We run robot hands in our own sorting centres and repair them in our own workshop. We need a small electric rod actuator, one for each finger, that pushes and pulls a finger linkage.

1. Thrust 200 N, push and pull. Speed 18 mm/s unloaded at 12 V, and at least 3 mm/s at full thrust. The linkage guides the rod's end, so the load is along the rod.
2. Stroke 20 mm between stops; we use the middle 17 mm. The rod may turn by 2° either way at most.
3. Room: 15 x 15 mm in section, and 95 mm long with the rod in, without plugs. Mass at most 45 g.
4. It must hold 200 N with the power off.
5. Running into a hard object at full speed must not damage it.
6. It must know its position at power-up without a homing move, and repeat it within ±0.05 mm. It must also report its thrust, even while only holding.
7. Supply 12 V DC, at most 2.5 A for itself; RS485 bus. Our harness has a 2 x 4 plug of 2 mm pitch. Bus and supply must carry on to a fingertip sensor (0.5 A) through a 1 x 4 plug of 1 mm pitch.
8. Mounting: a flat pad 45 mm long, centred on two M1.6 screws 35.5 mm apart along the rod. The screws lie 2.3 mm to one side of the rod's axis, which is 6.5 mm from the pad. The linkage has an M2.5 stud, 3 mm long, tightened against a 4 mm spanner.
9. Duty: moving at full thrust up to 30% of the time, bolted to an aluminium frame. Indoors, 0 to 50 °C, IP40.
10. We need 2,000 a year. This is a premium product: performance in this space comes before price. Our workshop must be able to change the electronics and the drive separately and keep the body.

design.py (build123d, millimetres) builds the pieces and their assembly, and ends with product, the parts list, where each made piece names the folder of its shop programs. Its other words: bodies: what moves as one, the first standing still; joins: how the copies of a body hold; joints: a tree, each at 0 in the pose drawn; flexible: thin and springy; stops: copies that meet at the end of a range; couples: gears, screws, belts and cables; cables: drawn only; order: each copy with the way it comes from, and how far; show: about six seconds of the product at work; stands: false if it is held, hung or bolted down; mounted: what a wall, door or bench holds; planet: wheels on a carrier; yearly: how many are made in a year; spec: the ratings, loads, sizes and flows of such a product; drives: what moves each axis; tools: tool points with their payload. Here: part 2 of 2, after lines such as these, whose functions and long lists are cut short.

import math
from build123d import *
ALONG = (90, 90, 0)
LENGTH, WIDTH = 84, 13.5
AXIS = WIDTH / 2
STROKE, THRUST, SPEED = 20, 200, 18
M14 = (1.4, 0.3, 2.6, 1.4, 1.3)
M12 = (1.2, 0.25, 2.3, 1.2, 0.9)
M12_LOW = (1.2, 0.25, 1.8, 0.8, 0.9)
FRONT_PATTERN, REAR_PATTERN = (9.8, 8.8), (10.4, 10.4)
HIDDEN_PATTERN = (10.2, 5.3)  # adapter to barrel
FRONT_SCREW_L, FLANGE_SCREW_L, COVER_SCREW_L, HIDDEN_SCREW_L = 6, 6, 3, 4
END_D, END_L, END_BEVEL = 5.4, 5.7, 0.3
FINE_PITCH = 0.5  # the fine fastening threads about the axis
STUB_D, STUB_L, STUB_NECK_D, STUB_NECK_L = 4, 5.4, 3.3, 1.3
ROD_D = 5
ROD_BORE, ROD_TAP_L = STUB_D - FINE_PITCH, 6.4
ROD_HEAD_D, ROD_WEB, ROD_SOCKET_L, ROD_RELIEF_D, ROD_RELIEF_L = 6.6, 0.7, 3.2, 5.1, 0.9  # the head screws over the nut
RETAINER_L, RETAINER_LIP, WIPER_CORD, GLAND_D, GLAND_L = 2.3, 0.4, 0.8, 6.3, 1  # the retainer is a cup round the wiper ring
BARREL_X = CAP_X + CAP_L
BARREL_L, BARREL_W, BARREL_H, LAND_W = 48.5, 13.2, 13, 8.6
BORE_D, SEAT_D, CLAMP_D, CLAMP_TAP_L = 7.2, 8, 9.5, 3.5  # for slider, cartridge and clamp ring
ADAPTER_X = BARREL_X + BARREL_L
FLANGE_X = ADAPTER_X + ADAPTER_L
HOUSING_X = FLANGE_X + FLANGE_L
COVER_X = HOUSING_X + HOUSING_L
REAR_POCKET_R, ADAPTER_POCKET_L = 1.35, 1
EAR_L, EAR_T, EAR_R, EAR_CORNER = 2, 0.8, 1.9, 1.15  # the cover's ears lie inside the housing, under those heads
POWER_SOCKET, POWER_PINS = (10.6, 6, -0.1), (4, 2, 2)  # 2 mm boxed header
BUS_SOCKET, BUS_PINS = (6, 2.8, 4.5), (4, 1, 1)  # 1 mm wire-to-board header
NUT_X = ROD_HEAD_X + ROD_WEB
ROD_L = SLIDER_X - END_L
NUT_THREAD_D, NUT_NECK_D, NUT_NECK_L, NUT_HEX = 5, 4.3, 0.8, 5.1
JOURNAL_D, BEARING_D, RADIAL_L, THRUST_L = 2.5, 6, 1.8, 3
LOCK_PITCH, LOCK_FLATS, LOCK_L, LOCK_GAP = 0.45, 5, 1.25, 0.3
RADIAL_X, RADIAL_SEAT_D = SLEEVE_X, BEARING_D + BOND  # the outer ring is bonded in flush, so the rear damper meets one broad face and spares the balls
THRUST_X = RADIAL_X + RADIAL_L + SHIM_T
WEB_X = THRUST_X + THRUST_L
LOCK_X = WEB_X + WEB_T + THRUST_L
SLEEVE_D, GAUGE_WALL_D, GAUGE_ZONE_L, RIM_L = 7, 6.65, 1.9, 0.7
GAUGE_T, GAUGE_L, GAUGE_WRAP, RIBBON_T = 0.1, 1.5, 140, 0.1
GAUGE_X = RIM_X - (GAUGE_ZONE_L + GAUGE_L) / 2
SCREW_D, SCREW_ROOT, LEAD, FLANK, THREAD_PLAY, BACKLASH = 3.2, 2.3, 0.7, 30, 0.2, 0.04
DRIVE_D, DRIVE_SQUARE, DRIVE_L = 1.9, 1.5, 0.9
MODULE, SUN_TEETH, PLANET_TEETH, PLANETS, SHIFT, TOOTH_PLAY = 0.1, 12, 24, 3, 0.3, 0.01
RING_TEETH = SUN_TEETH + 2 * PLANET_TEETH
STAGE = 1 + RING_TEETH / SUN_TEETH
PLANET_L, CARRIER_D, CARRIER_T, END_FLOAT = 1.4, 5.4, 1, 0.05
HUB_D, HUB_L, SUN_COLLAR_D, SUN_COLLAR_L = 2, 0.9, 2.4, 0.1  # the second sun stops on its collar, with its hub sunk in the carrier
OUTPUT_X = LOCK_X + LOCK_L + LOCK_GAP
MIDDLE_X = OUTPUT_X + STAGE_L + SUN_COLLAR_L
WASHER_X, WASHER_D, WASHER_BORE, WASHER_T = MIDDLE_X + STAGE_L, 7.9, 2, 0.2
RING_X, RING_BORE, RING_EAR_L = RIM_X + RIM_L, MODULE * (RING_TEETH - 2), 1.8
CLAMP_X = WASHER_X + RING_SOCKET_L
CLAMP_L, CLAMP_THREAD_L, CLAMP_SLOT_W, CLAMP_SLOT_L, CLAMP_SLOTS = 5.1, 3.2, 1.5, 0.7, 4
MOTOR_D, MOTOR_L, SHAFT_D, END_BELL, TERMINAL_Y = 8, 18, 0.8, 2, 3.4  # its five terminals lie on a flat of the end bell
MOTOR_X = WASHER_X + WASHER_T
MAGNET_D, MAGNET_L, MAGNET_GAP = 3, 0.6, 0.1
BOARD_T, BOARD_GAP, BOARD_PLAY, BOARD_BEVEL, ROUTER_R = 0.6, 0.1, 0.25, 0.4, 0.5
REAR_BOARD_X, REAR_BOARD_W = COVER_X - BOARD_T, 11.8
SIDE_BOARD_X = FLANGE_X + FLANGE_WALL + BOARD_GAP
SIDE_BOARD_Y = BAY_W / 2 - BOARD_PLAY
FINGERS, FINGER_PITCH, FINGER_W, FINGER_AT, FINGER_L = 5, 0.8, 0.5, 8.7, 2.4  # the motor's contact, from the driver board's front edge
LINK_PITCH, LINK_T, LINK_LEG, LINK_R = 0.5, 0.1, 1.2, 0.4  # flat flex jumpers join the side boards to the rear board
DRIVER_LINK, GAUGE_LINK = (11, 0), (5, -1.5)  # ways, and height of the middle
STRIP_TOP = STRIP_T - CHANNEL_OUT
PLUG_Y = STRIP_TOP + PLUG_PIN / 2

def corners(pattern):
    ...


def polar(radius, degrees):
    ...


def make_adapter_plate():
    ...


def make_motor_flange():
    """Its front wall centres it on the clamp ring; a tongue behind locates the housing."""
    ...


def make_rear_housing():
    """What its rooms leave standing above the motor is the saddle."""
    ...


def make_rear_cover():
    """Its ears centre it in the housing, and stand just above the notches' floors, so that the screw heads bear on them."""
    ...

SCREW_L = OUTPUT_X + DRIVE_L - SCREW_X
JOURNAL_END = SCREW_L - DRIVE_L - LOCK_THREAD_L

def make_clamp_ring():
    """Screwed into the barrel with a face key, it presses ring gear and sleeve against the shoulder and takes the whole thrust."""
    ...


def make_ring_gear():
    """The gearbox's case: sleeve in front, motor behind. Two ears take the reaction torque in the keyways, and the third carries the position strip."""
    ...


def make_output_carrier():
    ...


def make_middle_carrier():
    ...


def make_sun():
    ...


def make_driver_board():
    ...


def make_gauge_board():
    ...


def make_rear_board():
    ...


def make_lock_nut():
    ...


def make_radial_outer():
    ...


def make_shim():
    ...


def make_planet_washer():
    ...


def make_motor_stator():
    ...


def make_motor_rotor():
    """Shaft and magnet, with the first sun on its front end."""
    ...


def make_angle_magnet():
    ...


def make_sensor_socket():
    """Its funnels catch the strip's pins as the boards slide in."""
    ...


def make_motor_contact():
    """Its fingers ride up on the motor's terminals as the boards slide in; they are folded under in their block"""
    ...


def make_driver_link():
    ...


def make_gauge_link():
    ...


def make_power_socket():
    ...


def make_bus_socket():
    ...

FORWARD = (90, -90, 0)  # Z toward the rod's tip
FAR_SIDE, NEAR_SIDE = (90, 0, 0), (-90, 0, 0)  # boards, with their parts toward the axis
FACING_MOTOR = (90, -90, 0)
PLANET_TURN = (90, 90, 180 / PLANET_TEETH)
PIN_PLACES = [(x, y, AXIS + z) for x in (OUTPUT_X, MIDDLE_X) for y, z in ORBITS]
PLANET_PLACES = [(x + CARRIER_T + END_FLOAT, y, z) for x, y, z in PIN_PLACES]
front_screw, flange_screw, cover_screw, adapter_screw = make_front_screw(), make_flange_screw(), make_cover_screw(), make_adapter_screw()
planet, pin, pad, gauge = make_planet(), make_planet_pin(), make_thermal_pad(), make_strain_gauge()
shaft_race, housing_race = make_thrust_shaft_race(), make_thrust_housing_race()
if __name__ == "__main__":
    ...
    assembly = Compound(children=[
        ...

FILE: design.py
        Location((RADIAL_X, 0, AXIS), ALONG) * make_radial_outer(),  # Radial outer ring-1
        Location((RADIAL_X + RADIAL_L, 0, AXIS), ALONG) * make_shim(),  # Shim-1
        Location((THRUST_X, 0, AXIS), ALONG) * shaft_race,  # Thrust shaft race-1
        Location((THRUST_X, 0, AXIS), ALONG) * housing_race,  # Thrust housing race-1
        Location((LOCK_X, 0, AXIS), FORWARD) * shaft_race,  # Thrust shaft race-2
        Location((LOCK_X, 0, AXIS), FORWARD) * housing_race,  # Thrust housing race-2
        Location((LOCK_X, 0, AXIS), ALONG) * make_lock_nut(),  # Lock nut-1
        Location((RING_X, 0, AXIS), ALONG) * make_ring_gear(),  # Ring gear-1
        Location((OUTPUT_X, 0, AXIS), ALONG) * make_output_carrier(),  # Output carrier-1
        Location((MIDDLE_X, 0, AXIS), ALONG) * make_middle_carrier(),  # Middle carrier-1
        Location((MIDDLE_X - SUN_COLLAR_L - PLANET_L, 0, AXIS), ALONG) * make_sun(),  # Sun-1
        *[Location(place, ALONG) * pin for place in PIN_PLACES],  # Planet pin
        *[Location(place, PLANET_TURN) * planet for place in PLANET_PLACES],  # Planet
        Location((WASHER_X, 0, AXIS), ALONG) * make_planet_washer(),  # Planet washer-1
        Location((MOTOR_X, 0, AXIS), ALONG) * make_motor_stator(),  # Motor stator-1
        Location((MOTOR_X, 0, AXIS), ALONG) * make_motor_rotor(),  # Motor rotor-1
        Location((MOTOR_X + MOTOR_L + MAGNET_GAP, 0, AXIS), ALONG) * make_angle_magnet(),  # Angle magnet-1
        Location((CLAMP_X, 0, AXIS), ALONG) * make_clamp_ring(),  # Clamp ring-1
        Location((ADAPTER_X, 0, AXIS), ALONG) * make_adapter_plate(),  # Adapter plate-1
        Location((FLANGE_X, 0, AXIS), ALONG) * make_motor_flange(),  # Motor flange-1
        Location((HOUSING_X, 0, AXIS), ALONG) * make_rear_housing(),  # Rear housing-1
        Location((COVER_X, 0, AXIS), ALONG) * make_rear_cover(),  # Rear cover-1
        *[Location((ADAPTER_X + ADAPTER_POCKET_L, y, AXIS + z), FORWARD) * flange_screw for y, z in corners(REAR_PATTERN)],  # Flange screw
        *[Location((FLANGE_X, y, AXIS + z), ALONG) * adapter_screw for y, z in corners(HIDDEN_PATTERN)],  # Adapter screw
        *[Location((COVER_X - EAR_L + EAR_T, y, AXIS + z), ALONG) * cover_screw for y, z in corners(REAR_PATTERN)],  # Cover screw
        Location((SIDE_BOARD_X, SIDE_BOARD_Y, AXIS), FAR_SIDE) * make_driver_board(),  # Driver board-1
        Location((SIDE_BOARD_X, -SIDE_BOARD_Y, AXIS), NEAR_SIDE) * make_gauge_board(),  # Gauge board-1
        Location((SIDE_BOARD_X + BOARD_BEVEL, SIDE_BOARD_Y, AXIS), FAR_SIDE) * pad,  # Thermal pad-1
        Location((SIDE_BOARD_X + BOARD_BEVEL, -SIDE_BOARD_Y, AXIS), NEAR_SIDE) * pad,  # Thermal pad-2
        Location((SIDE_BOARD_X + FINGER_AT, SIDE_BOARD_Y - BOARD_T, AXIS), FAR_SIDE) * make_motor_contact(),  # Motor contact-1
        Location((COVER_X, 0, AXIS), FACING_MOTOR) * make_rear_board(),  # Rear board-1
        Location((REAR_BOARD_X, SIDE_BOARD_Y - BOARD_T, AXIS + DRIVER_LINK[1]), (0, 0, 180)) * make_driver_link(),  # Driver link-1
        Location((REAR_BOARD_X, BOARD_T - SIDE_BOARD_Y, AXIS + GAUGE_LINK[1]), (0, 180, 0)) * make_gauge_link(),  # Gauge link-1
        Location((REAR_BOARD_X, 0, AXIS + PLUG_Y), FACING_MOTOR) * make_sensor_socket(),  # Sensor socket-1
        Location((COVER_X, 0, AXIS + POWER_SOCKET[2]), ALONG) * make_power_socket(),  # Power socket-1
        Location((COVER_X, 0, AXIS + BUS_SOCKET[2]), ALONG) * make_bus_socket(),  # Bus socket-1
    ])


def thread(male, d, pitch, start, end, at=(0, 0)):
    return {"male": male, "d": d, "pitch": pitch, "from": [*at, start], "to": [*at, end]}


def made(folder, material, finish, **more):
    return {"folder": folder, "material": material, "finish": finish, **more}


def bought_screw(name, size, length, forming=False):
    return {"bought": f"{name} M{size[0]}x{length}, stainless", "material": "stainless steel 420" if forming else "stainless steel 304",
            "finish": "stainless steel", "threads": [thread(True, size[0], -size[1] if forming else size[1], 0, -length)]}


def bought_link(ways):
    return {"bought": f"flat flex jumper, {ways} ways, {LINK_PITCH} mm pitch, 1 A a way, for hot-bar soldering", "material": "polyimide", "finish": "orange plastic",
            "flexible": True}


def copies(name, *numbers):
    return [f"{name}-{n}" for n in numbers]


def spot(x, y=0, z=0):
    return [x, y, AXIS + z]


def put(names, way, travel, **more):
    return {"put": names, "from": way, "travel": travel, **more}


FRONT, REAR, DOWN, FAR, NEAR = [-1, 0, 0], [1, 0, 0], [0, 0, -1], [0, 1, 0], [0, -1, 0]
BLACK, ALLOY, HARD_ALLOY = "#2b2c2f anodised", "aluminium 6061-T6", "aluminium 7075-T6"
GEAR_STEEL, CASE_STEEL = "alloy steel 42CrMo4", "case-hardening steel 16MnCr5"
RADIAL = {"bought": "deep groove ball bearing 682X, 2.5 x 6 x 1.8", "material": "bearing steel 100Cr6", "finish": "steel"}
THRUST_BEARING = {"bought": "thrust ball bearing 2.5 x 6 x 3, grooved, 9 balls of 1.2, 650 N static", "material": "bearing steel 100Cr6", "finish": "steel"}
MOTOR = {"bought": "coreless brushless motor 8 x 18, 12 V, 58000 rpm, 4 ohm, 1.95 mN m/A, 155 C winding with thermistor, with pinion and terminal pads",
         "material": "steel", "finish": "steel"}
HEADER = {"material": "PA6-GF30 V0", "finish": "#2b2c2f plastic"}


def gauge_ribbon(side):
    """Three flat wires, from the gauge's lower end straight down to their pads on the strip."""
    x, (y, z) = GAUGE_X + GAUGE_L / 2, polar(GAUGE_WALL_D / 2 + GAUGE_T, -GAUGE_WRAP / 2)
    return {"d": RIBBON_T, "finish": "orange plastic", "through": [["frame", spot(x, side * y, height), DOWN] for height in (z, STRIP_TOP)]}


product = {
    "name": "Micro electric cylinder, 20 mm stroke, 200 N",
    "yearly": 2000,
    "pieces": {
        "Barrel": made("barrel", "aluminium 6063-T6", "aluminium", threads=[thread(False, CLAMP_D, FINE_PITCH, BARREL_L, BARREL_L - CLAMP_TAP_L)]),
        "Front cap": made("front_cap", ALLOY, BLACK),
        "Retainer": made("retainer", "stainless steel 303", "stainless steel"),
        "Rod bush": made("rod_bush", "phosphor bronze", "bronze"),
        "Rod end": made("rod_end", "stainless steel 303", "stainless steel", threads=[thread(True, STUB_D, FINE_PITCH, END_L + STUB_NECK_L, END_L + STUB_L)]),
        "Rod": made("rod", "stainless steel 420", "stainless steel", threads=[thread(False, STUB_D, FINE_PITCH, 0, ROD_TAP_L),
                                                                    thread(False, NUT_THREAD_D, FINE_PITCH, ROD_L, ROD_L - ROD_SOCKET_L + ROD_RELIEF_L)]),
        "Drive nut": made("drive_nut", "phosphor bronze", "bronze", threads=[thread(True, NUT_THREAD_D, FINE_PITCH, NUT_NECK_L, ROD_SOCKET_L)]),
        "Slider": made("slider", "acetal (POM)", "white plastic"),
        "Front damper": made("front_damper", "rubber NBR", "black rubber"),
        "Rear damper": made("rear_damper", "rubber NBR", "black rubber"),
        "Lead screw": made("lead_screw", CASE_STEEL, "steel", threads=[thread(True, JOURNAL_D, LOCK_PITCH, JOURNAL_END, SCREW_L - DRIVE_L)]),
        "Force sleeve": made("force_sleeve", HARD_ALLOY, "aluminium"),
        "Ring gear": made("ring_gear", GEAR_STEEL, "steel"),
        "Clamp ring": made("clamp_ring", HARD_ALLOY, "aluminium", threads=[thread(True, CLAMP_D, FINE_PITCH, 0, CLAMP_THREAD_L)]),
        "Output carrier": made("output_carrier", GEAR_STEEL, "steel"),
        "Middle carrier": made("middle_carrier", GEAR_STEEL, "steel"),
        "Sun": {"bought": "micro pinion with hub, module 0.1, 12 teeth, 1.4 wide, hardened, hub ground", "material": "hardened steel", "finish": "steel"},
        "Planet": {"bought": "micro spur gear, module 0.1, 24 teeth, 1.4 wide, age-hardened", "material": "beryllium bronze", "finish": "bronze"},
        "Planet pin": {"bought": "knurled pin 0.8 x 2.4, hardened and ground, straight knurl over a third of its length", "material": "bearing steel 100Cr6", "finish": "steel"},
        "Adapter plate": made("adapter_plate", HARD_ALLOY, BLACK),
        "Motor flange": made("motor_flange", ALLOY, BLACK),
        "Rear housing": made("rear_housing", ALLOY, BLACK),
        "Rear cover": made("rear_cover", ALLOY, BLACK),
        "Driver board": made("driver_board", "FR4", "blue plastic"),
        "Gauge board": made("gauge_board", "FR4", "blue plastic"),
        "Rear board": made("rear_board", "FR4", "blue plastic"),
        # The shop prints no carbon track, so the strip comes from a potentiometer maker
        "Position strip": {"bought": "open linear potentiometer element, 10k, 22 travel, with a five-pin plug", "material": "FR4", "finish": "green plastic"},
        "Front screw": bought_screw("socket cap screw", M14, FRONT_SCREW_L),
        "Flange screw": bought_screw("thread-forming socket cap screw", M12, FLANGE_SCREW_L, True),
        "Cover screw": bought_screw("thread-forming socket cap screw", M12, COVER_SCREW_L, True),
        "Adapter screw": bought_screw("thread-forming small-head socket screw", M12_LOW, HIDDEN_SCREW_L, True),
        "Lock nut": {"bought": "ISO4035 M2.5"},  # 1.25 thick, as the shop stocks it
        "Rod wiper": {"bought": f"ORING {ROD_D}x{WIPER_CORD}", "material": "rubber NBR"},
        "Radial inner ring": RADIAL,
        "Radial outer ring": RADIAL,
        "Thrust shaft race": THRUST_BEARING,
        "Thrust housing race": THRUST_BEARING,
        "Shim": {"bought": "shim ring 2.5 x 3.6 x 0.2", "material": "spring steel", "finish": "steel"},
        "Planet washer": {"bought": "shim ring 2 x 7.9 x 0.2, hardened", "material": "spring steel", "finish": "steel"},
        "Motor stator": {**MOTOR, "grams": 3.7},
        "Motor rotor": {**MOTOR, "grams": 1.3},
        "Angle magnet": {"bought": "ring magnet 3 x 0.8 x 0.6, magnetised across", "material": "neodymium", "finish": "nickel", "grams": 0.03},
        "Strain gauge": {"bought": "foil strain gauge, tee half bridge, 1000 ohm, with ribbon leads", "material": "polyimide", "finish": "orange plastic", "grams": 0.01},
        "Wiper contact": {"bought": "clip-on potentiometer wiper, with precious-metal tips", "material": "beryllium bronze", "finish": "brass", "flexible": True},
        "Motor contact": {"bought": "spring finger connector 1 x 5, 0.8 mm pitch, 2 A a finger, surface mount", "material": "beryllium bronze", "finish": "brass",
                          "flexible": True, "grams": 0.03},
        "Driver link": bought_link(DRIVER_LINK[0]),
        "Gauge link": bought_link(GAUGE_LINK[0]),
        "Thermal pad": {"bought": "soft thermal pad 10 x 5 x 0.3, self-adhesive, with a slip film outside", "material": "silicone", "finish": "grey rubber"},
        "Sensor socket": {"bought": "socket strip 1 x 5, 1 mm pitch, surface mount", **HEADER, "grams": 0.03},
        "Power socket": {"bought": "low boxed header 2 x 4, 2 mm pitch, 2 A a pin, surface mount with its tails under the body", **HEADER, "grams": 0.3},
        "Bus socket": {"bought": "wire-to-board header 1 x 4, 1 mm pitch, 1 A a pin, surface mount with its tails under the body", **HEADER, "grams": 0.1},
    },
    "bodies": {
        "frame": ["Barrel-1"],
        "rod": ["Rod-1", "Rod end-1", "Drive nut-1", "Slider-1", "Wiper contact-1", "Front damper-1", "Rear damper-1"],
        "screw": ["Lead screw-1", "Radial inner ring-1", "Shim-1", *copies("Thrust shaft race", 1, 2), "Lock nut-1", "Output carrier-1",
                  *copies("Planet pin", 1, 2, 3)],  # balls go with their races
        "carrier": ["Middle carrier-1", "Sun-1", *copies("Planet pin", 4, 5, 6)],
        "rotor": ["Motor rotor-1", "Angle magnet-1"],
        **{f"planet {n}": [f"Planet-{n}"] for n in range(1, 7)},
    },
    "joins": [
        ["Retainer-1", "Front cap-1", "press"], ["Rod bush-1", "Front cap-1", "press"], ["Slider-1", "Drive nut-1", "press"],
        ["Front damper-1", "Rod-1", "glue"], ["Rear damper-1", "Drive nut-1", "glue"], ["Wiper contact-1", "Slider-1", "clamp"],
        *[[gauge, "Force sleeve-1", "glue"] for gauge in copies("Strain gauge", 1, 2)],
        ["Radial outer ring-1", "Force sleeve-1", "glue"],
        ["Force sleeve-1", "Ring gear-1", "press"], ["Motor stator-1", "Ring gear-1", "glue"], ["Position strip-1", "Ring gear-1", "press"],
        ["Sun-1", "Middle carrier-1", "press"], ["Angle magnet-1", "Motor rotor-1", "glue"],
        *[[f"Planet pin-{n}", "Output carrier-1" if n <= PLANETS else "Middle carrier-1", "press"] for n in range(1, 7)],
        ["Thermal pad-1", "Driver board-1", "glue"], ["Thermal pad-2", "Gauge board-1", "glue"], ["Motor contact-1", "Driver board-1", "solder"],
        ["Driver link-1", "Driver board-1", "solder"], ["Gauge link-1", "Gauge board-1", "solder"],
        *[[name, "Rear board-1", "solder"] for name in ("Driver link-1", "Gauge link-1", "Power socket-1", "Bus socket-1", "Sensor socket-1")],
    ],
    # The controller keeps 0.5 off each damper, which leaves 19 of the stroke.
    "joints": [
        {"name": "stroke", "type": "slide", "on": "frame", "moves": "rod", "at": spot(BARREL_X), "axis": FRONT, "range": [0, STROKE]},
        {"name": "screw", "type": "hinge", "on": "frame", "moves": "screw", "at": spot(WEB_X), "axis": REAR},
        {"name": "carrier", "type": "hinge", "on": "frame", "moves": "carrier", "at": spot(MIDDLE_X), "axis": REAR},  # floats on its planets
        {"name": "rotor", "type": "hinge", "on": "frame", "moves": "rotor", "at": spot(MOTOR_X), "axis": REAR},
        *[{"name": f"planet {n}", "type": "hinge", "on": "screw" if n <= PLANETS else "carrier", "moves": f"planet {n}", "at": list(place), "axis": REAR}
          for n, place in enumerate(PLANET_PLACES, 1)],
    ],
    "stops": [{"joint": "stroke", "at": 0, "between": ["Rear damper-1", "Force sleeve-1"]},
              {"joint": "stroke", "at": STROKE, "between": ["Front damper-1", "Rod bush-1"]}],
    "couples": [
        {"follows": "screw", "drive": "stroke", "ratio": 360 / LEAD, "between": ["Lead screw-1", "Drive nut-1"]},
        *[{"follows": f"planet {n}", "drive": "screw", "ratio": -RING_TEETH / PLANET_TEETH, "between": [f"Planet-{n}", "Ring gear-1"], "planet": True} for n in (1, 2, 3)],
        {"follows": "carrier", "drive": "screw", "ratio": STAGE, "between": ["Sun-1", "Planet-1"], "planet": True},
        *[{"follows": f"planet {n}", "drive": "carrier", "ratio": -RING_TEETH / PLANET_TEETH, "between": [f"Planet-{n}", "Ring gear-1"], "planet": True} for n in (4, 5, 6)],
        {"follows": "rotor", "drive": "carrier", "ratio": STAGE, "between": ["Motor rotor-1", "Planet-4"], "planet": True},
    ],
    # 1.8 mN m (0.95 A) x 36 x 0.8 for the gears x 0.43 for the screw, over a lead of 0.7, give 200 N. Free, the rod runs at 18 mm/s; loaded, the controller allows 4.
    # The current limit of 1.9 A leaves room for a dry or cold screw, and the force sleeve cuts the thrust at 280 N.
    # The thread's lead angle of 4.5 degrees lies under its friction angle of 6, so the rod holds its load without current.
    # 200 N put 3.6 W into the cold winding: without a rest when bolted to metal, a third of the time in free air. The winding's thermistor throttles the drive.
    "drives": [{"joint": "stroke", "by": ["Motor stator-1", "Motor rotor-1"], "rated": THRUST, "peak": 280, "speed": SPEED, "brake": False}],
    "tools": [{"on": "Rod end-1", "at": spot(0), "payload_kg": 20}],  # along the rod; side loads need an outside guide
    # Rails: 12 V from the host at the power socket, 0.05 A at rest, 1.9 A at the current limit; the host fuses this supply, and its emergency stop opens it.
    #        3.3 V, under 30 mA each, from a regulator on the rear board and one on the driver board, which also feeds strip, gauges and amplifier.
    # Motor: six MOSFETs (3.9 A) and a shunt on the driver board, fed by two ways a pole of its flex link; five spring fingers reach the phases and the thermistor.
    #        47 uF and the surge diode are on the rear board.
    # Rotor angle: magnet and angle chip on the rear board, to the controller by the driver board's flex link.
    # Rod position: strip and wiper, by the strip's plug to the rear board and on to the controller.
    # Thrust: two opposite half bridges, so that bending cancels; by their ribbons, the strip, its plug and a flex link to the amplifier on the gauge board.
    # Bus: RS485 at the power socket, transceiver on the rear board, held off the bus by a pull-down while the controller is in reset.
    #        The small socket passes the bus and up to 1 A on. No brake, no fan.
    "cables": [gauge_ribbon(1), gauge_ribbon(-1)],
    # Lock nut, clamp ring, rod, rod end and screws go in with thread locker, which has no join of its own
    # The lock nut sets the bearings' end play. Gears, screw and slider are greased; the motor gets thermal paste.
    # While its retaining compound sets, a weight presses the radial bearing's outer ring lightly toward the web, so that the thrust stays off its balls.
    # A jig holds the motor's flat in line with the far ear while its bond sets. The ribbons are soldered on the bench, before the cartridge goes in.
    "order": [
        {"put": ["Barrel-1"]},
        {"group": "gauged sleeve", "steps": [{"put": ["Force sleeve-1"]}, put(["Strain gauge-1"], FAR, 6), put(["Strain gauge-2"], NEAR, 6)]},
        {"group": "guide", "steps": [{"put": ["Slider-1"]}, put(["Wiper contact-1"], DOWN, 3)]},
        {"group": "nut", "steps": [{"put": ["Drive nut-1"]}, put(["Rear damper-1"], REAR, 3), put(["@guide"], FRONT, 7)]},
        {"group": "rod", "steps": [{"put": ["Rod-1"]}, put(["Front damper-1"], FRONT, 31)]},
        {"group": "output stage", "steps": [{"put": ["Output carrier-1"]}, put(copies("Planet pin", 1, 2, 3), FRONT, 3)]},
        {"group": "input stage", "steps": [{"put": ["Middle carrier-1"]}, put(copies("Planet pin", 4, 5, 6), FRONT, 3), put(["Sun-1"], FRONT, 3)]},
        {"group": "cartridge", "steps": [
            {"put": ["Lead screw-1"]},
            put(["Radial inner ring-1", "Radial outer ring-1"], REAR, 14),
            put(["Shim-1"], REAR, 12),
            put(["Thrust shaft race-1", "Thrust housing race-1"], REAR, 12),
            put(["@gauged sleeve"], REAR, 14),
            put(["Thrust shaft race-2", "Thrust housing race-2"], REAR, 8),
            put(["Lock nut-1"], REAR, 5),
            put(["@output stage"], REAR, 3),
            put(copies("Planet", 1, 2, 3), REAR, 3),
            put(["@input stage"], REAR, 3),
            put(copies("Planet", 4, 5, 6), REAR, 3),
            put(["Ring gear-1"], REAR, 9),
            put(["Planet washer-1"], REAR, 4),
            put(["Motor stator-1", "Motor rotor-1"], REAR, 6),
            put(["Angle magnet-1"], REAR, 3),
            put(["@nut"], FRONT, 30, lead=LEAD, at=spot(NUT_X)),
            put(["@rod"], FRONT, 26),
            put(["Position strip-1"], DOWN, 4)]},
        put(["@cartridge"], REAR, 60),
        put(["Clamp ring-1"], REAR, 20),
        {"group": "rear case", "steps": [
            {"put": ["Motor flange-1"]},
            put(["Adapter plate-1"], FRONT, 4),
            put(["Rear housing-1"], REAR, 4),
            put(copies("Flange screw", 1, 2, 3, 4), FRONT, 8)]},
        put(["@rear case"], REAR, 18),
        put(copies("Adapter screw", 1, 2, 3, 4), REAR, 20),
        {"group": "driver", "steps": [{"put": ["Driver board-1"]}, put(["Motor contact-1"], NEAR, 3), put(["Driver link-1"], NEAR, 3), put(["Thermal pad-1"], FAR, 3)]},
        {"group": "amplifier", "steps": [{"put": ["Gauge board-1"]}, put(["Gauge link-1"], FAR, 3), put(["Thermal pad-2"], NEAR, 3)]},
        {"group": "electronics", "steps": [
            {"put": ["Rear board-1"]},
            put(["Sensor socket-1"], FRONT, 3),
            put(["Power socket-1"], REAR, 3),
            put(["Bus socket-1"], REAR, 5),
            put(["@driver"], FAR, 4),
            put(["@amplifier"], NEAR, 4)]},
        put(["@electronics"], REAR, 15),
        put(["Rear cover-1"], REAR, 8),
        put(copies("Cover screw", 1, 2, 3, 4), REAR, 10),
        {"group": "wiper", "steps": [{"put": ["Retainer-1"]}, put(["Rod wiper-1"], REAR, 3)]},
        {"group": "cap", "steps": [{"put": ["Front cap-1"]}, put(["Rod bush-1"], REAR, 6), put(["@wiper"], FRONT, 4)]},
        put(["@cap"], FRONT, 12),
        put(copies("Front screw", 1, 2, 3, 4), FRONT, 14),
        put(["Rod end-1"], FRONT, 6),
    ],
    "show": [{"move": {"stroke": STROKE}, "seconds": 1.5}, {"move": {"stroke": STROKE / 2}, "seconds": 1},
             {"move": {"stroke": 0.8 * STROKE}, "seconds": 1.5}, {"move": {"stroke": 0}, "seconds": 2}],
    "spec": {"size": [LENGTH, WIDTH, WIDTH], "grams": 38, "volts": 12, "watts": 11, "ip": 40,
             "work": [{"drive": "rotor", "by": "motor", "out": "stroke", "travel": STROKE, "newtons": THRUST, "rated": 1.9}],
             "mates": [["Rod end-1", "M2.5"], ["Barrel-1", "M1.6"]],
             "loads": [{"on": "Rod end-1", "newtons": THRUST, "way": REAR, "at": spot(0)}, {"on": "Rod end-1", "newtons": THRUST, "way": FRONT, "at": spot(0)}]},
    "stands": False,
    "mounted": ["Barrel-1"],
}
